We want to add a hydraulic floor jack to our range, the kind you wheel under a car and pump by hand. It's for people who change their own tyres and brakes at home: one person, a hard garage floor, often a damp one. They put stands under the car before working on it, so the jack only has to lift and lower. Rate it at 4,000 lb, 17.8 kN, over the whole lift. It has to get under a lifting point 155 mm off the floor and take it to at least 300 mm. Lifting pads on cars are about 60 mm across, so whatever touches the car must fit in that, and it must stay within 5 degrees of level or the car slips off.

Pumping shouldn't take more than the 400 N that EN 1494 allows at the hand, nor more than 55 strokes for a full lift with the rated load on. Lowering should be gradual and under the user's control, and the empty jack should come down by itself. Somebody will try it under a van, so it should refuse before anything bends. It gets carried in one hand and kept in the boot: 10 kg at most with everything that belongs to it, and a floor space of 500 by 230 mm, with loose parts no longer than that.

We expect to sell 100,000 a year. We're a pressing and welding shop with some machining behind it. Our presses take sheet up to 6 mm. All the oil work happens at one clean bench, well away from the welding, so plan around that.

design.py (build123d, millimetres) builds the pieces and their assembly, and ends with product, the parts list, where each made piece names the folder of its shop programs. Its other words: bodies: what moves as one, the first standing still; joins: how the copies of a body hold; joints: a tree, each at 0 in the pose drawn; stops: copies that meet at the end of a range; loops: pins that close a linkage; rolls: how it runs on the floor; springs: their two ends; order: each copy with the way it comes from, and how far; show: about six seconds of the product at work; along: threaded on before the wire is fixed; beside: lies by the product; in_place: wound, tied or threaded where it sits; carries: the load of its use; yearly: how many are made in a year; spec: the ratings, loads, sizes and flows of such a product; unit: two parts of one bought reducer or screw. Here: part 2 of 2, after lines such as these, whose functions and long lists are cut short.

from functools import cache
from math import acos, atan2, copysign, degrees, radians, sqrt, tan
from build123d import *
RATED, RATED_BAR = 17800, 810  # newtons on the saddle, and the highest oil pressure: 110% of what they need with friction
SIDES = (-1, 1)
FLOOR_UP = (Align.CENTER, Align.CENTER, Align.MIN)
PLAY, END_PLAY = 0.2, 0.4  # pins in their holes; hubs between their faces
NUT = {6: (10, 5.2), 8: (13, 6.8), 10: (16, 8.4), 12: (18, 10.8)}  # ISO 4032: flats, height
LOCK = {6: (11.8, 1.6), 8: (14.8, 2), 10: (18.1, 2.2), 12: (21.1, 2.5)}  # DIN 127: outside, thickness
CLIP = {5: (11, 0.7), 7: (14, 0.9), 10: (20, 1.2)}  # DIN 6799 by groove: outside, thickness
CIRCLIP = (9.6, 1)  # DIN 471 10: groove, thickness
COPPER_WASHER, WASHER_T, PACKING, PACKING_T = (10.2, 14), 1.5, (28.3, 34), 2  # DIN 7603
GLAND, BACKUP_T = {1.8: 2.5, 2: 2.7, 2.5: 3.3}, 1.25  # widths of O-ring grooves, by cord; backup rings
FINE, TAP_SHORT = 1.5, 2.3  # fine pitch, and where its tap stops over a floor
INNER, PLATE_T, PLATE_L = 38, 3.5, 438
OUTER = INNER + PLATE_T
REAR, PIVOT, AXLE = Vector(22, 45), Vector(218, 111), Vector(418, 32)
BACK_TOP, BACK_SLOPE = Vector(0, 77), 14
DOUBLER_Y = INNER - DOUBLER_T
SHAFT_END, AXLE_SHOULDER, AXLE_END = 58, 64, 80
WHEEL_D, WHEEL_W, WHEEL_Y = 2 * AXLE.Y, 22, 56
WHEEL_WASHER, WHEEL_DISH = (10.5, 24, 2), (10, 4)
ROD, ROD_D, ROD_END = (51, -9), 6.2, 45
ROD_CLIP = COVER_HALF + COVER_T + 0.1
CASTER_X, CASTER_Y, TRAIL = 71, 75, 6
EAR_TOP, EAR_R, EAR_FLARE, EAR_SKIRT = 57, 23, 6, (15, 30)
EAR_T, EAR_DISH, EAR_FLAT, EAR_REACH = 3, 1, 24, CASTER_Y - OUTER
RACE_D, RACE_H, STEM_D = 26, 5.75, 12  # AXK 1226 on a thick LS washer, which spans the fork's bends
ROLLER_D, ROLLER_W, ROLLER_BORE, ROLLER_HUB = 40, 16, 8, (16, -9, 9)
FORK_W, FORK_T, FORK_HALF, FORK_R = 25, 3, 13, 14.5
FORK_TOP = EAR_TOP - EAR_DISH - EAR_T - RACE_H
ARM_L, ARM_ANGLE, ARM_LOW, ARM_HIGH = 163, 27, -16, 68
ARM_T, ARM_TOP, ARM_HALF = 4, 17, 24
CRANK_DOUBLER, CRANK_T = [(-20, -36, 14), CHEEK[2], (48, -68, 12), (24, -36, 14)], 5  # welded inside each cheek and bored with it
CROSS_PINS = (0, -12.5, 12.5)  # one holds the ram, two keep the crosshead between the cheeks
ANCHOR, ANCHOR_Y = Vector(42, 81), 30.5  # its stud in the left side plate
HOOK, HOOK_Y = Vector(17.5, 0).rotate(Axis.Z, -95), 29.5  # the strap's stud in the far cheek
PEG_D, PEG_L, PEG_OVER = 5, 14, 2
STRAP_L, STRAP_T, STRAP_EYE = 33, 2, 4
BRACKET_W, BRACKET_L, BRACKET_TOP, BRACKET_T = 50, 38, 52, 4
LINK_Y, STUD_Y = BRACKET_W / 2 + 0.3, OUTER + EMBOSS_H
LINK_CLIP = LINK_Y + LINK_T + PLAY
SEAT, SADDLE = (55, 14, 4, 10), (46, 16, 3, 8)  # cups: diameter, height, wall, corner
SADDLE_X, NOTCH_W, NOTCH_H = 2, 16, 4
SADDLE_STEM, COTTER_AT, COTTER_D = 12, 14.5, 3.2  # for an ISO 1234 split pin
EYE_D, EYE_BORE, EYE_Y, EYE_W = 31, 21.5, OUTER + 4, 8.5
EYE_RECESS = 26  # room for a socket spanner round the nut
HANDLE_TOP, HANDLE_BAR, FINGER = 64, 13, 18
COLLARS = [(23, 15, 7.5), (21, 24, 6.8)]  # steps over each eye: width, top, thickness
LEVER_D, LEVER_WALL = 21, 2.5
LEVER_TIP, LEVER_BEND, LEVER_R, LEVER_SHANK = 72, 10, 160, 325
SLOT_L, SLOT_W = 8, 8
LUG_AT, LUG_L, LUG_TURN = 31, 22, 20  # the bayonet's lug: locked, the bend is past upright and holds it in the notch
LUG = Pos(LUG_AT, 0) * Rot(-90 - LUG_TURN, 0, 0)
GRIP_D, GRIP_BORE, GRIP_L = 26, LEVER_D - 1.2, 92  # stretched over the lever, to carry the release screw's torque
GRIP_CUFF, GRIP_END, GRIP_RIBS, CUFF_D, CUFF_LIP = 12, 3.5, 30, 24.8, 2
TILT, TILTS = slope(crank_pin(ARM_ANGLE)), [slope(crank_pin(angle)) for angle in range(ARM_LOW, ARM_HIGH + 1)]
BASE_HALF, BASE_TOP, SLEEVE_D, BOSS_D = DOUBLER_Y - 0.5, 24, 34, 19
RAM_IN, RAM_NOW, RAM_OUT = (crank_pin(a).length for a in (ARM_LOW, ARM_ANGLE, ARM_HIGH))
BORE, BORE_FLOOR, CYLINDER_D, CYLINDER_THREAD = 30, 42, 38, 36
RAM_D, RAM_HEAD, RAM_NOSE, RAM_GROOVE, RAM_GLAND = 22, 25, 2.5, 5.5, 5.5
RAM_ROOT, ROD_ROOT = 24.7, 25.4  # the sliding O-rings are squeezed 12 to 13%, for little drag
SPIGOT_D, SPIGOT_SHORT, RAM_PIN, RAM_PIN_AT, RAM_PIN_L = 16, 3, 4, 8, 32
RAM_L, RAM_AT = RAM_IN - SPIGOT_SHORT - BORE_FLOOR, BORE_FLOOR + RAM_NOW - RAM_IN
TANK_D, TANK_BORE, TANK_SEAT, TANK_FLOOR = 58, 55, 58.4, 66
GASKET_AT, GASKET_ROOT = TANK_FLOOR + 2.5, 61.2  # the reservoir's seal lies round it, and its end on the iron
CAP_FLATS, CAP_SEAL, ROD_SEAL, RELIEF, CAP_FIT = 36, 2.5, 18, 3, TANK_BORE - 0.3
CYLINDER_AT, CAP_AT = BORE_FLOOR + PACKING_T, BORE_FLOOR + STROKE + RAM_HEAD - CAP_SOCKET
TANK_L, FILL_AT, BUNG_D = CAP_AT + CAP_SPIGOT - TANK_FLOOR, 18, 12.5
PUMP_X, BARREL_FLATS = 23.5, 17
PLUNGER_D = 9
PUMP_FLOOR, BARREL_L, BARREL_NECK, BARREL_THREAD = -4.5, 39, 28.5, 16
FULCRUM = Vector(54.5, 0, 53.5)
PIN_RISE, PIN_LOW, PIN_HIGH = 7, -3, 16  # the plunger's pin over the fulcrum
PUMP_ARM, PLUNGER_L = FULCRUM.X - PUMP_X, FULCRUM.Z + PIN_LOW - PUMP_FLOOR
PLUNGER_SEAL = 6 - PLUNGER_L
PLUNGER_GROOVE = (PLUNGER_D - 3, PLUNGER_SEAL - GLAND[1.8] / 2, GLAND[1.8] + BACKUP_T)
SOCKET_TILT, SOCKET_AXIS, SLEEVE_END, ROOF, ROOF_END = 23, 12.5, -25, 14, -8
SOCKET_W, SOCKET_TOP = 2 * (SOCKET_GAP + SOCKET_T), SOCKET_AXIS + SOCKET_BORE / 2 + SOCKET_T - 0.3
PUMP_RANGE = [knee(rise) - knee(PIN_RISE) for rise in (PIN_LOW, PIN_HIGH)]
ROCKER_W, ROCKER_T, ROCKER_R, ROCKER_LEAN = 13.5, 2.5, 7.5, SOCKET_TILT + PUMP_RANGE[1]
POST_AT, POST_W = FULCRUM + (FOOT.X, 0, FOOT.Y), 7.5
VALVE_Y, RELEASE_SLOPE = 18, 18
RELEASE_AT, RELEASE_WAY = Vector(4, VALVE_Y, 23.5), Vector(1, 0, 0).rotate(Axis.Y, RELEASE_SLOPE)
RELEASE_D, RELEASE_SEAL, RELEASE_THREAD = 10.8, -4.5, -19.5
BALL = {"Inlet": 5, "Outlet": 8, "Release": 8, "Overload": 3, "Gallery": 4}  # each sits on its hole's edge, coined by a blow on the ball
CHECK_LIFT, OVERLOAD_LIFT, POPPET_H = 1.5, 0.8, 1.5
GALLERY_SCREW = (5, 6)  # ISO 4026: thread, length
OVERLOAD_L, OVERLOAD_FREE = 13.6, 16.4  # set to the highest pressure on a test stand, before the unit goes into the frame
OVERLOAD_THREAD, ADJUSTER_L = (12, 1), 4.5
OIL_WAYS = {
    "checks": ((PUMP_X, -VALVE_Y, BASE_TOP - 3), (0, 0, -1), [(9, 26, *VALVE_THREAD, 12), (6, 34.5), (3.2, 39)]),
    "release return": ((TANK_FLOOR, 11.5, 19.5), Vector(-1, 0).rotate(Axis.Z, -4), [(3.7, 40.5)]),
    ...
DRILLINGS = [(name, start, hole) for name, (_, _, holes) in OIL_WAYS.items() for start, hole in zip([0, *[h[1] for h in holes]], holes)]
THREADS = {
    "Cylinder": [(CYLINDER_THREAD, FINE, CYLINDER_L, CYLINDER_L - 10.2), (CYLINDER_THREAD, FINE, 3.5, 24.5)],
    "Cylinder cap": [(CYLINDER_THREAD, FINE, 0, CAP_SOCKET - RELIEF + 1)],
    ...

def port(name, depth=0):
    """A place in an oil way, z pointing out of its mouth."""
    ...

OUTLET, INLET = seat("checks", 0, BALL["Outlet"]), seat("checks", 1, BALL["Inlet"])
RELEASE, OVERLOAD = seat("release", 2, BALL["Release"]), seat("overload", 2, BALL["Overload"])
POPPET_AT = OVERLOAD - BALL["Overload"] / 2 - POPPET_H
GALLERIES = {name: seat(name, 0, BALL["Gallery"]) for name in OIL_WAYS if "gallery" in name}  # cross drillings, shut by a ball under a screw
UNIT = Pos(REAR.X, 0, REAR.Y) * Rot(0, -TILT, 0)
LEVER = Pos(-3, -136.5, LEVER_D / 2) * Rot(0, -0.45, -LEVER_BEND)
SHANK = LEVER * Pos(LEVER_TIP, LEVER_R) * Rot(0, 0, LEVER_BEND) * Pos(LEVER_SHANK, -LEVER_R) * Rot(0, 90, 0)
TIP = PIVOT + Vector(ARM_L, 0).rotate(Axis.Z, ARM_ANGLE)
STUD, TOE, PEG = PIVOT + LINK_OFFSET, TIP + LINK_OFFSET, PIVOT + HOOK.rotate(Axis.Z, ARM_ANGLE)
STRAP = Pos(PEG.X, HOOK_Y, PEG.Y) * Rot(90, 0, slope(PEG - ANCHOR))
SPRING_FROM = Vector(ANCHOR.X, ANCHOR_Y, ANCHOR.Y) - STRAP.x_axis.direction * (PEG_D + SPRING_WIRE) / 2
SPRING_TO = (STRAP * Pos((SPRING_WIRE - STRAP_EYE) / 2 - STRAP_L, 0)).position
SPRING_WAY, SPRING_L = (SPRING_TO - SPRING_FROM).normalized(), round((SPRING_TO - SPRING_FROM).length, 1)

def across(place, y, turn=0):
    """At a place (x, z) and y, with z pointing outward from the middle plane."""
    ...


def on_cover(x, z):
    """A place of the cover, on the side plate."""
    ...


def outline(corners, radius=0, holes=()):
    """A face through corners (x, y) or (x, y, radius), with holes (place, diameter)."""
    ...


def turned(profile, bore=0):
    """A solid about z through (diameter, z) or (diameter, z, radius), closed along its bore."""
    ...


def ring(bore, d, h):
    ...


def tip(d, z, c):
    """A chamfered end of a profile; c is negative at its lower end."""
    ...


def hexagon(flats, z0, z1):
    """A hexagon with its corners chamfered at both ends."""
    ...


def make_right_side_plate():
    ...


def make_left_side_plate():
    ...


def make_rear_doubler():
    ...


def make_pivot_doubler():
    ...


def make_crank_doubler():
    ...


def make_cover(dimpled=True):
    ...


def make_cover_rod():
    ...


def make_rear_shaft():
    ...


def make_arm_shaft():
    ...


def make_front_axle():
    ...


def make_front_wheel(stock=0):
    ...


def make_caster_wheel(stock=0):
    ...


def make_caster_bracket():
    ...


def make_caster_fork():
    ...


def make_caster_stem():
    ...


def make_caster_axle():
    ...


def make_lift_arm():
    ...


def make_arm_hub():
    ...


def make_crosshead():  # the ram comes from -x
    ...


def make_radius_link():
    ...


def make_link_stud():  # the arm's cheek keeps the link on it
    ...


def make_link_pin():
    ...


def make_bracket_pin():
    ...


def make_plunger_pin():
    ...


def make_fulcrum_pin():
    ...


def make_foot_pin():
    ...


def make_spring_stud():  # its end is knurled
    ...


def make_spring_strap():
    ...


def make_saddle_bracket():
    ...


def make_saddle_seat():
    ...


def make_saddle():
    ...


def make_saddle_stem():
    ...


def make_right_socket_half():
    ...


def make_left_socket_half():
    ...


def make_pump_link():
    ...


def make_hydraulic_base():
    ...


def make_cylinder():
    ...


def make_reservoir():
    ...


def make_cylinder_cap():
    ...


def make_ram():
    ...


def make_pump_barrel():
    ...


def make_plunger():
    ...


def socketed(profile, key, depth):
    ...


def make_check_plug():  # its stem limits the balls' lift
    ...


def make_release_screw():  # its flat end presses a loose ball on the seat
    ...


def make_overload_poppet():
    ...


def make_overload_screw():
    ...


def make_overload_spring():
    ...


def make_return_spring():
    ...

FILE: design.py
def handle_body():
    """The carry handle before its eyes and bar are cored; drafted from x = 0."""
    inner, outer, under = EYE_Y + 1.5, EYE_Y + 6, HANDLE_TOP - HANDLE_BAR
    leg = [(outer - 5, HANDLE_TOP, 13), (outer, 18), (inner, 18), (inner - 4, under + 2.5, 7)]
    fingers = [(k * FINGER / 2, under + 3 * (k % 2), 6 + 8 * (k % 2)) for k in range(3, -4, -1)]
    with BuildPart() as part:
        extrude(outline(leg + fingers + [(-y, *z) for y, *z in leg[::-1]]), 12)
        draft(part.faces().filter_by(Axis.Z, reverse=True), Plane.XY, 1)
        mirror(about=Plane.XY)
        extrude(Plane.YZ * outline([(17, -8.5), (HANDLE_TOP + 1, -5.5), (HANDLE_TOP + 1, 5.5), (17, 8.5)]), 60, both=True, mode=Mode.INTERSECT)
        fillet(part.edges().filter_by(lambda e: abs(e.center().Z) > 5 and e.center().Y > 19), 1.5)
        with BuildPart(mode=Mode.PRIVATE) as eye:
            for width, top, t in COLLARS:
                extrude(outline([(EYE_Y + 1, 5), (EYE_Y + t, 5), (EYE_Y + t, top), (EYE_Y + 1, top)], 0.6), width / 2, taper=1)
            mirror(about=Plane.XY)
            add(Rot(0, 90, 0) * turned([(0, OUTER + 0.2), (EYE_D - 4, OUTER + 0.6), (EYE_D, EYE_Y), (EYE_D, EYE_Y + EYE_W, 0.8), (0, EYE_Y + EYE_W + 0.6)]))
        add([eye.part, eye.part.mirror(Plane.YZ)])
    return Plane.YZ * part.part


def handle_cores():
    """The bores of the two eyes, and the hollow under the bar."""
    low, high = HANDLE_TOP - HANDLE_BAR - 3, HANDLE_TOP - 3
    bore = turned([(EYE_BORE, 0), (EYE_BORE + 0.2, 8), (EYE_RECESS, 8), (EYE_RECESS + 0.2, 14)])
    with BuildPart() as hollow:
        extrude(Plane.YZ * outline([(-OUTER, low), (OUTER, low), (OUTER - 0.5, high, 4), (0.5 - OUTER, high, 4)]), 4, both=True)
        extrude(Plane.XZ * outline([(-3.3, low), (3.3, low), (2.8, high + 1), (-2.8, high + 1)]), 50, both=True, mode=Mode.INTERSECT)
    return [across((0, 0), side * OUTER) * bore for side in SIDES] + [hollow.part]


def make_carry_handle():
    with BuildPart() as part:
        add(handle_body())
        add(handle_cores(), mode=Mode.SUBTRACT)
    return part.part


def make_lever():
    with BuildPart() as part:
        with BuildLine():
            start = Line((0, 0), (LEVER_TIP, 0))
            bend = JernArc(start @ 1, start % 1, LEVER_R, LEVER_BEND)
            Line(bend @ 1, bend @ 1 + bend % 1 * LEVER_SHANK)
        with BuildSketch(Plane.YZ):
            Circle(LEVER_D / 2)
            Circle(LEVER_D / 2 - LEVER_WALL, mode=Mode.SUBTRACT)
        sweep()
        with BuildSketch():
            SlotCenterToCenter(2 * SLOT_L, SLOT_W)
        extrude(amount=LEVER_D, both=True, mode=Mode.SUBTRACT)
        add(LUG * ring(0, RAM_PIN, LEVER_D), mode=Mode.SUBTRACT)
    return part.part


def make_grip():
    with BuildPart() as part:
        add(turned([(GRIP_D, 0), (GRIP_D, CUFF_LIP, 1), (CUFF_D, CUFF_LIP + 1), (CUFF_D, GRIP_CUFF), (GRIP_D, GRIP_CUFF + 1), (GRIP_D, GRIP_L, 5)]))
        with BuildSketch(Plane.XY.offset(GRIP_CUFF)), PolarLocations(GRIP_D / 2 + 0.2, GRIP_RIBS, 180 / GRIP_RIBS):
            Circle(0.7)
        extrude(amount=GRIP_L, mode=Mode.SUBTRACT)
        Cylinder(GRIP_BORE / 2, GRIP_L - GRIP_END, align=FLOOR_UP, mode=Mode.SUBTRACT)
    return part.part


# Bought parts
def nut(d):
    with BuildPart() as part:
        add(hexagon(NUT[d][0], 0, NUT[d][1]))
        Hole(d / 2)
    return part.part


def open_ring(bore, d, t, gap, lugs=()):
    with BuildPart() as part:
        with BuildSketch():
            Circle(d / 2)
            for lug in lugs:
                with Locations(lug):
                    Circle(1.7)
                    Circle(0.75, mode=Mode.SUBTRACT)
            Circle(bore / 2, mode=Mode.SUBTRACT)
            Rectangle(d, gap, align=(Align.MIN, Align.CENTER), mode=Mode.SUBTRACT)
        extrude(amount=t)
    return part.part


def spring_washer(d):
    return open_ring(d + PLAY, *LOCK[d], 0.8)


def e_clip(d):
    return open_ring(d, *CLIP[d], 0.8 * d)


def circlip():
    return open_ring(CIRCLIP[0], 12.8, CIRCLIP[1], 0.8, [(6.3, 2.2 * side) for side in SIDES])


def spring_pin(length):
    """ISO 8752, closed from its free 4.5 mm."""
    return open_ring(2.4, RAM_PIN + 0.04, length, 0.3)


def set_screw(d, length):
    return socketed([*tip(d, -length, -0.6), (d, 0)], d / 2, 0.4 * length)


def o_ring(bore, cord):
    return Torus((bore + cord) / 2, cord / 2)


def split_pin():
    """ISO 1234, with one leg bent over."""
    r = SADDLE_STEM / 2 + 0.6
    eye = [(-r, 0.8), (-r - 1.5, 2.2), (-r - 4.5, 2.2)]
    with BuildPart() as part:
        with BuildLine():
            path = FilletPolyline((r + 9, 0.8), *eye, *[(x, -y) for x, y in eye[::-1]], (r, -0.8), (r + 7, -8), radius=1.2)
        with BuildSketch(path ^ 0):
            Circle(0.7)
        sweep()
    return part.part


def rubber_plug():
    return turned([*tip(BUNG_D + 1.3, -4, -1), (BUNG_D + 1.3, 0), (16, 0), (16, 1.5)])


if __name__ == "__main__":
    arm = Pos(PIVOT.X, 0, PIVOT.Y) * Rot(0, -ARM_ANGLE, 0)
    cover = Pos(on_cover(0, 0)[0], 0, on_cover(0, 0)[1]) * Rot(0, -BACK_SLOPE, 0)
    table = Pos(TIP.X + SADDLE_X, 0, TIP.Y + BRACKET_TOP)
    stem = table * Pos(0, 0, SEAT[2] + SADDLE[2] + PLAY)
    bore = UNIT * Rot(0, 90, 0)
    pump = UNIT * Pos(PUMP_X, 0, 0)
    plunger = pump * Pos(0, 0, FULCRUM.Z + PIN_RISE)
    fulcrum, foot = UNIT * Pos(FULCRUM), UNIT * Pos(POST_AT)
    socket = fulcrum * Rot(90, 0, -SOCKET_TILT)
    release = UNIT * Pos(RELEASE_AT) * Rot(0, RELEASE_SLOPE - 90, 0)
    casters = [Pos(CASTER_X, side * CASTER_Y, 0) for side in SIDES]
    roller = (CASTER_X + TRAIL, ROLLER_D / 2)
    near, near_foot = (across((0, 0), -width / 2 - END_PLAY) for width in (SOCKET_W, ROCKER_W))
    far, far_foot = (across((0, 0), width / 2 + END_PLAY + 0.05, turn) for width, turn in ((SOCKET_W, -90), (ROCKER_W, 90)))

    assembly = Compound(children=[
        Pos(0, -INNER) * Rot(90, 0, 0) * make_right_side_plate(),  # Right side plate-1
        Pos(0, INNER) * Rot(90, 0, 0) * make_left_side_plate(),  # Left side plate-1
        *[Pos(REAR.X, y, REAR.Y) * Rot(90, 0, 0) * make_rear_doubler() for y in (-DOUBLER_Y, INNER)],  # Rear doubler
        *[Pos(PIVOT.X, y, PIVOT.Y) * Rot(90, 0, 0) * make_pivot_doubler() for y in (-DOUBLER_Y, INNER)],  # Pivot doubler
        across(REAR, 0) * make_rear_shaft(),  # Rear shaft-1
        across(PIVOT, 0) * make_arm_shaft(),  # Arm shaft-1
        *[across(at, side * OUTER) * spring_washer(12) for at in (REAR, PIVOT) for side in SIDES],  # Spring washer M12
        *[across(at, side * (OUTER + LOCK[12][1]), 15) * nut(12) for at in (REAR, PIVOT) for side in SIDES],  # Nut M12
        across(AXLE, 0) * make_front_axle(),  # Front axle-1
        *[across(AXLE, side * WHEEL_Y) * make_front_wheel() for side in SIDES],  # Front wheel
        *[across(AXLE, side * AXLE_SHOULDER) * ring(*WHEEL_WASHER) for side in SIDES],  # Washer M10
        *[across(AXLE, side * (AXLE_SHOULDER + WHEEL_WASHER[2])) * spring_washer(10) for side in SIDES],  # Spring washer M10

        *[across(AXLE, side * (AXLE_SHOULDER + WHEEL_WASHER[2] + LOCK[10][1]), 15) * nut(10) for side in SIDES],  # Nut M10
        *[at * Pos(0, 0, EAR_TOP) * Rot(0, 0, turn) * make_caster_bracket() for at, turn in zip(casters, (0, 180))],  # Caster bracket
        *[at * Pos(0, 0, FORK_TOP + RACE_H) * make_caster_stem() for at in casters],  # Caster stem

        *[at * Pos(0, 0, FORK_TOP + RACE_H / 2) * ring(STEM_D, RACE_D, RACE_H / 2) for at in casters],  # Upper race
        *[at * Pos(0, 0, FORK_TOP) * ring(STEM_D, RACE_D, RACE_H / 2) for at in casters],  # Lower race
        *[at * Pos(0, 0, EAR_TOP - EAR_DISH) * spring_washer(8) for at in casters],  # Spring washer M8
        *[at * Pos(0, 0, EAR_TOP - EAR_DISH + LOCK[8][1]) * nut(8) for at in casters],  # Nut M8
        *[at * Pos(0, 0, FORK_TOP) * make_caster_fork() for at in casters],  # Caster fork
        *[across(roller, side * CASTER_Y) * make_caster_wheel() for side in SIDES],  # Caster wheel
        *[across(roller, side * (CASTER_Y - FORK_W / 2)) * make_caster_axle() for side in SIDES],  # Caster axle
        *[across(roller, side * (CASTER_Y + FORK_W / 2)) * spring_washer(6) for side in SIDES],  # Spring washer M6
        *[across(roller, side * (CASTER_Y + FORK_W / 2 + LOCK[6][1])) * nut(6) for side in SIDES],  # Nut M6
        arm * make_lift_arm(),  # Lift arm-1
        *[arm * Pos(0, y) * Rot(90, 0, 0) * make_crank_doubler() for y in (ARM_T + CRANK_T - ARM_HALF, ARM_HALF - ARM_T)],  # Crank doubler
        across(PIVOT, 0) * make_arm_hub(),  # Arm hub-1
        UNIT * Pos(RAM_NOW, 0) * Rot(90, 0, 0) * make_crosshead(),  # Crosshead-1
        *[across(STUD, side * STUD_Y) * make_link_stud() for side in SIDES],  # Link stud
        *[across(STUD, side * LINK_Y, -side * ARM_ANGLE) * make_radius_link() for side in SIDES],  # Radius link
        across(TOE, 0) * make_link_pin(),  # Link pin-1
        *[across(TOE, side * (LINK_CLIP + 0.05), 80 * side) * circlip() for side in SIDES],  # Circlip
        Pos(TIP.X, 0, TIP.Y) * make_saddle_bracket(),  # Saddle bracket-1
        across(TIP, -BRACKET_W / 2 - PLAY) * make_bracket_pin(),  # Bracket pin-1
        across(TIP, BRACKET_W / 2 + 0.25, 90) * e_clip(10),  # Bracket clip-1
        table * make_saddle_seat(),  # Saddle seat-1
        table * Pos(0, 0, SEAT[2]) * Rot(0, 0, 18) * make_saddle(),  # Saddle-1
        stem * Rot(0, 0, 90) * make_saddle_stem(),  # Saddle stem-1
        stem * Pos(0, 0, -COTTER_AT) * Rot(90, 180, 0) * split_pin(),  # Split pin-1
        cover * make_cover(),  # Cover-1
        across(on_cover(*ROD), 0) * make_cover_rod(),  # Cover rod-1
        *[across(on_cover(*ROD), side * (ROD_CLIP + 0.05), 90 * side) * e_clip(5) for side in SIDES],  # Rod clip
        Pos(PIVOT.X, 0, PIVOT.Y) * make_carry_handle(),  # Carry handle-1
        UNIT * make_hydraulic_base(),  # Hydraulic base-1
        bore * Pos(0, 0, BORE_FLOOR) * ring(*PACKING, PACKING_T),  # Cylinder packing-1
        bore * Pos(0, 0, CYLINDER_AT) * make_cylinder(),  # Cylinder-1
        bore * Pos(0, 0, GASKET_AT + GLAND[2] / 2) * o_ring(TANK_D, 2),  # Reservoir gasket-1
        bore * Pos(0, 0, TANK_FLOOR) * make_reservoir(),  # Reservoir-1
        bore * Pos(0, 0, CAP_AT) * make_cylinder_cap(),  # Cylinder cap-1
        bore * Pos(0, 0, CAP_AT + CAP_SEAL + GLAND[2.5] / 2) * o_ring(51, 2.5),  # Cap O-ring-1
        bore * Pos(0, 0, CAP_AT + ROD_SEAL + GLAND[2] / 2) * o_ring(21.5, 2),  # Rod O-ring-1
        bore * Pos(0, 0, RAM_AT) * make_ram(),  # Ram-1
        bore * Pos(0, 0, RAM_AT + RAM_GROOVE + 2) * o_ring(24.5, 3),  # Ram O-ring-1
        bore * Pos(0, 0, RAM_AT + RAM_GROOVE + RAM_GLAND - BACKUP_T) * open_ring(RAM_ROOT, BORE, BACKUP_T, 0.2),  # Ram backup ring-1
        *[UNIT * Pos(RAM_NOW - RAM_PIN_AT, y, -RAM_PIN_L / 2) * spring_pin(RAM_PIN_L) for y in CROSS_PINS],  # Spring pin
        pump * Pos(0, 0, PUMP_FLOOR) * ring(*COPPER_WASHER, WASHER_T),  # Copper washer-1
        UNIT * port("checks") * ring(*COPPER_WASHER, WASHER_T),  # Copper washer-2
        pump * Pos(0, 0, PUMP_FLOOR + WASHER_T) * make_pump_barrel(),  # Pump barrel-1
        plunger * make_plunger(),  # Plunger-1
        plunger * Pos(0, 0, PLUNGER_SEAL) * o_ring(6, 1.8),  # Plunger O-ring-1
        plunger * Pos(0, 0, PLUNGER_SEAL + GLAND[1.8] / 2) * open_ring(PLUNGER_GROOVE[0], PLUNGER_D, BACKUP_T, 0.2),  # Plunger backup ring-1
        socket * make_right_socket_half(),  # Right socket half-1
        socket * make_left_socket_half(),  # Left socket half-1
        plunger * near * make_plunger_pin(),  # Plunger pin-1
        fulcrum * near * make_fulcrum_pin(),  # Fulcrum pin-1
        fulcrum * Rot(0, ROCKER_LEAN, 0) * make_pump_link(),  # Pump link-1
        foot * near_foot * make_foot_pin(),  # Foot pin-1
        *[at * e_clip(7) for at in (plunger * far, fulcrum * far, foot * far_foot)],  # Pump clip
        UNIT * port("suction", 3) * ring(4, 6.3, 3),  # Suction screen-1
        UNIT * port("checks", INLET) * Sphere(BALL["Inlet"] / 2),  # Inlet ball-1
        UNIT * port("checks", OUTLET) * Sphere(BALL["Outlet"] / 2),  # Outlet ball-1
        UNIT * port("checks") * make_check_plug(),  # Check plug-1
        UNIT * port("release", RELEASE) * Sphere(BALL["Release"] / 2),  # Release ball-1
        release * make_release_screw(),  # Release screw-1
        release * Pos(0, 0, RELEASE_SEAL) * o_ring(8.5, 1.5),  # Release O-ring-1
        UNIT * port("overload", OVERLOAD) * Sphere(BALL["Overload"] / 2),  # Overload ball-1
        UNIT * port("overload", POPPET_AT) * make_overload_poppet(),  # Overload poppet-1
        UNIT * port("overload", POPPET_AT) * make_overload_spring(),  # Overload spring-1
        UNIT * port("overload", POPPET_AT - OVERLOAD_L - ADJUSTER_L) * make_overload_screw(),  # Overload screw-1
        UNIT * port("overload", 1.5) * rubber_plug(),  # Rubber plug-1
        UNIT * Pos(TANK_FLOOR + FILL_AT, 0, TANK_D / 2) * rubber_plug(),  # Rubber plug-2
        *[UNIT * port(name, depth) * Sphere(BALL["Gallery"] / 2) for name, depth in GALLERIES.items()],  # Gallery ball
        *[UNIT * port(name, depth - BALL["Gallery"] / 2 - GALLERY_SCREW[1]) * set_screw(*GALLERY_SCREW) for name, depth in GALLERIES.items()],  # Gallery screw
        Pos(ANCHOR.X, ANCHOR_Y - PEG_OVER, ANCHOR.Y) * Rot(90, 0, 0) * make_spring_stud(),  # Spring stud-1
        across(PEG, HOOK_Y + STRAP_T / 2 + PLAY) * make_spring_stud(),  # Spring stud-2
        STRAP * Pos(0, 0, -STRAP_T / 2) * make_spring_strap(),  # Spring strap-1
        Plane(SPRING_FROM, x_dir=SPRING_WAY.cross(Vector(0, 1, -1)), z_dir=SPRING_WAY).location * make_return_spring(),  # Return spring-1
        LEVER * make_lever(),  # Lever-1
        LEVER * LUG * Pos(0, 0, LEVER_WALL + 0.3 - LEVER_D / 2) * spring_pin(LUG_L),  # Lever lug-1
        SHANK * Pos(0, 0, GRIP_END - GRIP_L) * make_grip(),  # Grip-1
    ])


def thread(d, pitch, start, end, male=True, place=Location()):
    return {"male": male, "d": d, "pitch": pitch, "from": (place * Pos(0, 0, start)).position, "to": (place * Pos(0, 0, end)).position}


def made(material, finish, *names, male=True, **more):
    return {name: {"folder": name.lower().replace(" ", "_"), "material": material, "finish": finish,
                   "threads": [thread(*sizes, male) for sizes in THREADS.get(name, [])], **more} for name in names}


def bought(name, material, finish, **more):
    return {"bought": name, "material": material, "finish": finish, **more}


def joint(name, kind, on, moves, at, axis, **more):
    return {"name": name, "type": kind, "on": on, "moves": moves, "at": at, "axis": axis, **more}


def at(place, y=0):
    return [place.X, y, place.Y]


def in_unit(place):
    return (UNIT * Pos(place)).position


def unit_way(way):
    return in_unit(way) - UNIT.position


def valve(name, way, depth, lift, **more):
    """A ball that the oil lifts off its seat."""
    return joint(name, "slide", "unit", name, (UNIT * port(way, depth)).position, -unit_way(OIL_WAYS[way][1]), range=[0, lift], holds_by="load", **more)


def put(way, travel, *copies):
    return {"put": copies, "from": way, "travel": travel}


def group(name, first, *steps):
    return {"group": name, "steps": [{"put": [first]}, *steps]}


BLACK, ZINC, OILED, RUBBER = "black paint", "zinc steel", "blackened steel", "black rubber"
NEAR, FAR, ABOVE, BELOW = [0, -1, 0], [0, 1, 0], [0, 0, 1], [0, 0, -1]
AHEAD, UP, OUTWARD = unit_way((1, 0, 0)), unit_way((0, 0, 1)), {1: NEAR, 2: FAR}
HANDS, INSIDE_PLATE = {1: "Right", 2: "Left"}, ("Rear doubler", "Pivot doubler", "Link stud")
IN_TANK, IN_CYLINDER = in_unit((TANK_FLOOR + 20, 0, -(TANK_BORE + CYLINDER_D) / 4)), in_unit((TANK_FLOOR, 0, 0))
LIFT_RANGE, HANDLE_RANGE, INLET_LIFT = [ARM_LOW - ARM_ANGLE, ARM_HIGH - ARM_ANGLE], [-36, 73], INLET - OUTLET - (BALL["Inlet"] + BALL["Outlet"]) / 2

product = {
    "name": "Hydraulic trolley jack, 2 ton",
    "yearly": 100000,
    "pieces": {  # and 75 ml of ISO VG 15 oil and the pivots' grease, which are no pieces
        **made("structural steel S355", BLACK, "Right side plate", "Left side plate", "Rear doubler", "Pivot doubler", "Caster bracket", "Lift arm",
               "Crank doubler", "Arm hub", "Radius link", "Saddle bracket", "Saddle seat", "Saddle", "Right socket half", "Left socket half", "Pump link"),
        **made("mild steel S235", BLACK, "Reservoir"),
        **made("structural steel S355", ZINC, "Caster fork", "Spring strap"),
        **made("steel DC01", BLACK, "Cover", set=True),
        **made("bolt steel 23MnB4", ZINC, "Rear shaft", "Arm shaft", "Front axle", "Caster stem", "Caster axle", "Bracket pin", "Plunger pin", "Fulcrum pin", "Check plug"),
        **made("bolt steel 23MnB4", OILED, "Link pin", "Foot pin", "Release screw", "Overload poppet", "Overload screw"),
        **made("cold-heading steel C10C", ZINC, "Cover rod", "Saddle stem", "Spring stud"),
        **made("cold-heading steel C10C", BLACK, "Link stud"),
        **made("cast aluminium AlSi7Mg", BLACK, "Front wheel"),
        **made("cast iron", BLACK, "Caster wheel"),
        **made("alloy steel 42CrMo4", OILED, "Crosshead"),
        **made("alloy steel 42CrMo4", "steel", "Cylinder", "Ram", "Plunger"),
        **made("spring steel", "steel", "Return spring", "Overload spring"),
        **made("PP", "#f4ee0a plastic", "Carry handle"),
        **made("TPE", "#333333 plastic", "Grip"),
        **made("steel C45", OILED, "Pump barrel"),
        **made("steel C45", BLACK, "Lever", "Cylinder cap", male=False),
        **made("ductile iron", BLACK, "Hydraulic base", threads=[
            thread(CYLINDER_THREAD, FINE, TANK_FLOOR, BORE_FLOOR + TAP_SHORT, False, Rot(0, 90, 0)),
            thread(BARREL_THREAD, FINE, BASE_TOP, PUMP_FLOOR + TAP_SHORT, False, Pos(PUMP_X, 0)),
            *[thread(*hole[2:4], -start, -hole[4], False, port(name)) for name, start, hole in DRILLINGS if hole[2:]]]),
        **{f"Nut M{d}": {"bought": f"ISO4032 M{d}", "finish": ZINC} for d in NUT},
        **{f"Spring washer M{d}": bought(f"spring lock washer DIN 127 B{d}", "spring steel", ZINC) for d in LOCK},
        **{f"{name} clip": {"bought": f"DIN6799 {d}", "finish": OILED} for name, d in zip(("Rod", "Pump", "Bracket"), CLIP)},
        **{f"{name} ball": {"bought": f"BALL {d}"} for name, d in BALL.items()},
        **{f"{name} O-ring": bought(f"ORING {size}", "rubber NBR", RUBBER)
           for name, size in (("Cap", "51x2.5"), ("Rod", "21.5x2"), ("Ram", "24.5x3"), ("Plunger", "6x1.8"), ("Release", "8.5x1.5"))},
        "Washer M10": bought("plain washer BS 4320 C, 10.5 x 24 x 2", "steel", ZINC),
        "Gallery screw": {"bought": "ISO4026 M5x6"},
        "Circlip": bought("retaining ring DIN 471 10x1", "spring steel", OILED, flexible=True),
        "Split pin": bought("split pin ISO 1234 3.2x22", "steel", ZINC),
        "Spring pin": bought("spring pin ISO 8752 4x32", "spring steel", OILED),
        "Lever lug": bought("spring pin ISO 8752 4x22", "spring steel", OILED),
        **{f"{name} race": bought("needle thrust bearing AXK 1226 with an AS and an LS washer, 12 x 26 x 5.75", "bearing steel 100Cr6", "steel") for name in ("Upper", "Lower")},
        "Copper washer": bought("sealing washer DIN 7603 10x14x1.5", "copper", "copper"),
        "Cylinder packing": bought("sealing washer DIN 7603 28x34x2", "copper", "copper"),
        "Reservoir gasket": bought("ORING 58x2", "rubber NBR", RUBBER),
        "Ram backup ring": bought("split backup ring 24.7x30x1.25", "PA6", "white plastic", flexible=True),
        "Plunger backup ring": bought("split backup ring P6, 6x9x1.25", "PA6", "white plastic", flexible=True),
        "Suction screen": bought("push-in filter screen 6 x 3, 100 mesh in a rubber rim", "rubber NBR", RUBBER),
        "Rubber plug": bought("oil filler plug for a 12.5 hole", "rubber NBR", RUBBER),
    },
    "bodies": {  # pins, stems and axles that are free to turn ride with a neighbour, and the two links as one
        "frame": ["Right side plate-1", "Left side plate-1"],
        "arm": ["Lift arm-1", "Crank doubler-1", "Crank doubler-2", "Arm hub-1", "Spring stud-2"],
        "strap": ["Spring strap-1"],
        "links": ["Radius link-1", "Radius link-2"],
        "bracket": ["Saddle bracket-1", "Saddle seat-1", "Bracket pin-1", "Bracket clip-1", "Link pin-1", "Circlip-1", "Circlip-2", "Saddle stem-1", "Split pin-1"],
        "saddle": ["Saddle-1"],
        "unit": ["Hydraulic base-1", "Cylinder packing-1", "Cylinder-1", "Reservoir gasket-1", "Reservoir-1", "Cylinder cap-1", "Cap O-ring-1", "Rod O-ring-1",
                 "Copper washer-1", "Copper washer-2", "Pump barrel-1", "Check plug-1", "Overload screw-1", "Overload spring-1", "Rubber plug-1", "Rubber plug-2",
                 "Suction screen-1", "Foot pin-1", "Pump clip-3", *[f"Gallery {part}-{n}" for part in ("ball", "screw") for n in (1, 2)]],
        "ram": ["Ram-1", "Ram O-ring-1", "Ram backup ring-1", "Crosshead-1", "Spring pin-1", "Spring pin-2", "Spring pin-3"],
        "pump link": ["Pump link-1", "Fulcrum pin-1", "Pump clip-2"],
        "socket": ["Right socket half-1", "Left socket half-1"],
        "plunger": ["Plunger-1", "Plunger O-ring-1", "Plunger backup ring-1", "Plunger pin-1", "Pump clip-1"],
        "release": ["Release screw-1", "Release O-ring-1"],
        "release ball": ["Release ball-1"],
        "inlet": ["Inlet ball-1"],
        "outlet": ["Outlet ball-1"],
        "overload": ["Overload ball-1", "Overload poppet-1"],
        "carry handle": ["Carry handle-1"],
        **{f"front wheel {n}": [f"Front wheel-{n}"] for n in OUTWARD},
        **{f"caster {n}": [f"Caster fork-{n}", f"Lower race-{n}", f"Caster axle-{n}", f"Spring washer M6-{n}", f"Nut M6-{n}"] for n in OUTWARD},
        **{f"caster wheel {n}": [f"Caster wheel-{n}"] for n in OUTWARD},
    },
    "joins": [
        *[[f"{piece}-{n}", f"{side} side plate-1", "weld"] for piece in ("Caster bracket", *INSIDE_PLATE) for n, side in HANDS.items()],  # MIG, the doublers on the jig's pins
        *[[f"Link stud-{n}", f"Pivot doubler-{n}", "weld"] for n in HANDS],  # MIG
        *[[copy, "Lift arm-1", "weld"] for copy in ("Arm hub-1", "Crank doubler-1", "Crank doubler-2")],  # MIG, all round
        ["Saddle seat-1", "Saddle bracket-1", "weld"],  # MIG
        ["Right socket half-1", "Left socket half-1", "weld"],  # MIG along the top, a spot weld at the tab
        ["Spring stud-1", "Left side plate-1", "press"],
        ["Spring stud-2", "Lift arm-1", "press"],
        *[[f"Spring pin-{n}", "Crosshead-1", "press"] for n in (1, 2, 3)],
        ["Suction screen-1", "Hydraulic base-1", "press"],
        ["Rubber plug-1", "Hydraulic base-1", "press"],
        ["Rubber plug-2", "Reservoir-1", "press"],
        ["Lever lug-1", "Lever-1", "press"],
        ["Grip-1", "Lever-1", "press"],
        ["Cover-1", "Right side plate-1", "stake"],
        ["Cover-1", "Left side plate-1", "stake"],
    ],

    "joints": [
        # Oil drives and holds the arm, 1.7 mm of ram a stroke; near the top the arm pushes an upright carry handle back
        joint("lift", "hinge", "frame", "arm", at(PIVOT), NEAR, range=LIFT_RANGE, after={"carry handle": HANDLE_RANGE[1]}, holds_by="load"),
        joint("links", "hinge", "frame", "links", at(STUD), NEAR),
        joint("strap", "hinge", "arm", "strap", at(PEG, HOOK_Y), NEAR),
        joint("level", "hinge", "arm", "bracket", at(TIP), NEAR),
        joint("saddle", "hinge", "bracket", "saddle", at(TIP + Vector(SADDLE_X, BRACKET_TOP + SEAT[2])), ABOVE),
        joint("tilt", "hinge", "frame", "unit", at(REAR), NEAR, range=[min(TILTS) - TILT, max(TILTS) - TILT]),
        joint("ram", "slide", "unit", "ram", in_unit((RAM_AT, 0, 0)), AHEAD),
        joint("pump link", "hinge", "unit", "pump link", in_unit(POST_AT), FAR),
        joint("pump", "hinge", "pump link", "socket", in_unit(FULCRUM), FAR, range=PUMP_RANGE, holds_by=["Plunger O-ring-1", "Pump barrel-1"]),
        joint("plunger", "slide", "unit", "plunger", in_unit((PUMP_X, 0, BASE_TOP)), UP, range=[PIN_LOW - PIN_RISE, PIN_HIGH - PIN_RISE]),
        joint("release", "screw", "unit", "release", in_unit(RELEASE_AT), -unit_way(RELEASE_WAY), pitch=1, range=[0, 11 * 360], comes_out=True),
        valve("release ball", "release", RELEASE, CHECK_LIFT, after={"release": 360 * CHECK_LIFT}),
        valve("inlet", "checks", INLET, INLET_LIFT),
        valve("outlet", "checks", OUTLET, CHECK_LIFT),
        valve("overload", "overload", OVERLOAD, OVERLOAD_LIFT),
        joint("carry handle", "hinge", "frame", "carry handle", at(PIVOT), NEAR, range=HANDLE_RANGE, holds_by="hand"),  # it folds further forward over the lowered arm
        *[joint(f"front wheel {n}", "hinge", "frame", f"front wheel {n}", at(AXLE, way[1] * WHEEL_Y), FAR) for n, way in OUTWARD.items()],
        *[joint(f"caster {n}", "hinge", "frame", f"caster {n}", [CASTER_X, way[1] * CASTER_Y, FORK_TOP], ABOVE) for n, way in OUTWARD.items()],
        *[joint(f"caster wheel {n}", "hinge", f"caster {n}", f"caster wheel {n}", [CASTER_X + TRAIL, way[1] * CASTER_Y, ROLLER_D / 2], FAR) for n, way in OUTWARD.items()],
    ],
    "loops": [
        {"between": ["links", "bracket"], "at": at(TOE), "axis": FAR},
        {"between": ["ram", "arm"], "at": in_unit((RAM_NOW, 0, 0)), "axis": FAR},
        {"between": ["socket", "plunger"], "at": in_unit(FULCRUM + (-PUMP_ARM, 0, PIN_RISE)), "axis": FAR},
        {"between": ["strap", "frame"], "type": "slot", "at": at(ANCHOR, ANCHOR_Y), "axis": FAR, "along": STRAP.x_axis.direction},
    ],
    "stops": [{"joint": name, "at": value, "between": pair} for name, value, *pair in [
        ("lift", LIFT_RANGE[0], "Ram-1", "Hydraulic base-1"), ("lift", LIFT_RANGE[1], "Ram-1", "Cylinder cap-1"),
        ("pump", PUMP_RANGE[0], "Plunger-1", "Hydraulic base-1"), ("pump", PUMP_RANGE[1], "Right socket half-1", "Pump link-1"),
        ("release", 0, "Release screw-1", "Release ball-1"),
        ("release ball", 0, "Release ball-1", "Hydraulic base-1"), ("release ball", CHECK_LIFT, "Release ball-1", "Release screw-1"),
        ("inlet", 0, "Inlet ball-1", "Hydraulic base-1"), ("inlet", INLET_LIFT, "Inlet ball-1", "Outlet ball-1"),
        ("outlet", 0, "Outlet ball-1", "Hydraulic base-1"), ("outlet", CHECK_LIFT, "Outlet ball-1", "Check plug-1"),
        ("overload", 0, "Overload ball-1", "Hydraulic base-1"), ("overload", OVERLOAD_LIFT, "Overload poppet-1", "Overload screw-1")]],
    "springs": [
        {"copy": "Return spring-1", "from": ["frame", SPRING_FROM], "to": ["strap", SPRING_TO]},
        {"copy": "Overload spring-1", "from": ["overload", (UNIT * port("overload", POPPET_AT)).position], "to": ["unit", (UNIT * port("overload", POPPET_AT - OVERLOAD_L)).position]},
    ],
    "rolls": {"along": [1, 0, 0], "wheels": [[f"{kind} wheel {n}", f"{kind.title()} wheel-{n}"] for kind in ("front", "caster") for n in OUTWARD]},
    "order": [
        *[group(f"{side.lower()} side", f"{side} side plate-1", put(OUTWARD[n], 30, f"Caster bracket-{n}"),
                *[put(OUTWARD[3 - n], 30, f"{piece}-{n}") for piece in INSIDE_PLATE]) for n, side in HANDS.items()],
        group("bracket", "Saddle bracket-1", put(ABOVE, 20, "Saddle seat-1")),
        group("socket", "Left socket half-1", put(NEAR, 20, "Right socket half-1")),
        group("strap", "Spring stud-2", put(NEAR, 30, "Spring strap-1")),
        group("arm", "Lift arm-1", put(BELOW, 80, "Crank doubler-1", "Crank doubler-2"), put(NEAR, 80, "Arm hub-1"), put(FAR, 30, "@strap"),
              put(NEAR, 70, "Crosshead-1"), put(-UP, 50, "Spring pin-2", "Spring pin-3")),
        group("ram", "Ram-1", put(-AHEAD, 20, "Ram backup ring-1"), put(-AHEAD, 20, "Ram O-ring-1")),
        group("cap", "Cylinder cap-1", put(-AHEAD, 30, "Cap O-ring-1", "Rod O-ring-1")),
        group("plunger", "Plunger-1", put(-UP, 20, "Plunger backup ring-1"), put(-UP, 20, "Plunger O-ring-1")),
        group("release", "Release screw-1", put(unit_way(RELEASE_WAY), 40, "Release O-ring-1")),
        group("lever", "Lever-1", put((LEVER * LUG).z_axis.direction, 30, "Lever lug-1"), put(SHANK.z_axis.direction, 100, "Grip-1")),
        *[group(f"caster {n}", f"Caster fork-{n}", put(BELOW, 70, f"Caster stem-{n}"), put(BELOW, 50, f"Caster wheel-{n}"), put(OUTWARD[3 - n], 40, f"Caster axle-{n}"),
                put(way, 20, f"Spring washer M6-{n}"), put(way, 20, f"Nut M6-{n}"), put(ABOVE, 30, f"Lower race-{n}", f"Upper race-{n}")) for n, way in OUTWARD.items()],
        group("drive", "Hydraulic base-1",
              *[put(-unit_way(OIL_WAYS[name][1]), 30, f"Gallery {part}-{n}") for n, name in enumerate(GALLERIES, 1) for part in ("ball", "screw")],
              # the cylinder is tightened to 200 Nm, the cap to 100 Nm with thread lock
              *[put(AHEAD, 180, copy) for copy in ("Suction screen-1", "Reservoir gasket-1", "Cylinder packing-1", "Cylinder-1", "@ram", "Reservoir-1", "@cap")],
              *[put(UP, 90, copy) for copy in ("Inlet ball-1", "Outlet ball-1", "Copper washer-1", "Pump barrel-1", "Copper washer-2", "Check plug-1", "@plunger")],
              *[put(FAR, 40, f"Overload {part}-1") for part in ("ball", "poppet", "spring", "screw")],
              *[put(-unit_way(RELEASE_WAY), 60, copy) for copy in ("Release ball-1", "@release")],
              put(UP, 30, "Pump link-1"), put(NEAR, 60, "Foot pin-1"), put(UP, 15, "Pump clip-3"),
              put(UP, 50, "@socket"), put(NEAR, 60, "Plunger pin-1", "Fulcrum pin-1"), put(-UP, 8, "Pump clip-1", "Pump clip-2"),
              put(UP, 8, "Rubber plug-2"), put(FAR, 20, "Rubber plug-1"),  # once the unit is filled and its overload valve set
              put(AHEAD, 60, "@arm"), put(-UP, 50, "Spring pin-1"),
              put([1, 0, 0], 60, "@bracket"), put(NEAR, 70, "Bracket pin-1", "Link pin-1"), put(ABOVE, 20, "Bracket clip-1"),
              *[put(way, 30, f"{piece}-{n}") for n, way in OUTWARD.items() for piece in ("Radius link", "Circlip")]),
        {"put": ["@left side"]}, put(NEAR, 30, "Spring stud-1"),
        *[put(NEAR, 150, copy) for copy in ("Rear shaft-1", "Front axle-1", "@drive", "Cover rod-1", "@right side")],
        put(ABOVE, 60, "Carry handle-1"), put(NEAR, 130, "Arm shaft-1"),
        {"put": ["Return spring-1"], "path": [UP * 11, AHEAD * -180]},  # hooked into the strap, then stretched back to its stud
        {"put": ["Cover-1"], "path": [at(Vector(move).rotate(Axis.Z, BACK_SLOPE)) for move in ((6.5, 0), (0, 30))]},
        put(ABOVE, 15, "Rod clip-1", "Rod clip-2"),
        *[put(way, 40, f"{piece}-{n}", f"{piece}-{n + 2}") for n, way in OUTWARD.items() for piece in ("Spring washer M12", "Nut M12")],
        *[put(way, 50, f"{piece}-{n}") for n, way in OUTWARD.items() for piece in ("Front wheel", "Washer M10", "Spring washer M10", "Nut M10")],
        *[put(BELOW, 70, f"@caster {n}") for n in OUTWARD],
        *[put(ABOVE, 30, f"{piece}-1", f"{piece}-2") for piece in ("Spring washer M8", "Nut M8")],
        put(ABOVE, 30, "Saddle-1"), put(ABOVE, 40, "Saddle stem-1"), {"put": ["Split pin-1"], "in_place": "opened"},  # pushed through, then bent open
        put(ABOVE, 30, "@lever"),
    ],
    "show": [
        {"move": {"release": 180, "release ball": 0.5, "carry handle": HANDLE_RANGE[1] - 1}, "seconds": 0.6},
        {"move": {"lift": LIFT_RANGE[0]}, "seconds": 1},
        {"move": {"release": 0, "release ball": 0, "roll": 60}, "seconds": 0.7},
        *[step for lift in (-22, -1, 20, LIFT_RANGE[1]) for step in (
            {"move": {"pump": PUMP_RANGE[1], "inlet": 1, "outlet": 0}, "seconds": 0.4},
            {"move": {"pump": PUMP_RANGE[0], "inlet": 0, "outlet": 1, "lift": lift}, "seconds": 0.6})],
    ],
    "carries": [{"on": ["Saddle-1"], "newtons": RATED}],
    "beside": ["Lever-1", "Lever lug-1", "Grip-1"],
    "spec": {
        "grams": 9850,  # with the lever, without oil
        "work": [{"drive": "pump", "by": "arm", "out": "plunger", "travel": PIN_HIGH - PIN_LOW}],  # by the lever in the socket, with 390 N at the rated load
        "loads": [{"in": copy, "bar": RATED_BAR} for copy in ("Cylinder-1", "Pump barrel-1")],
        "flows": [{"of": "oil", "bar": RATED_BAR, "in": IN_TANK, "out": IN_CYLINDER, "open": {"inlet": CHECK_LIFT, "outlet": CHECK_LIFT}, "shut": {"inlet": 0, "outlet": 0}},
                  {"of": "oil", "bar": RATED_BAR, "in": IN_CYLINDER, "out": IN_TANK, "open": {"release": 720, "release ball": CHECK_LIFT}, "shut": {"release": 0, "release ball": 0}}],
    },
}
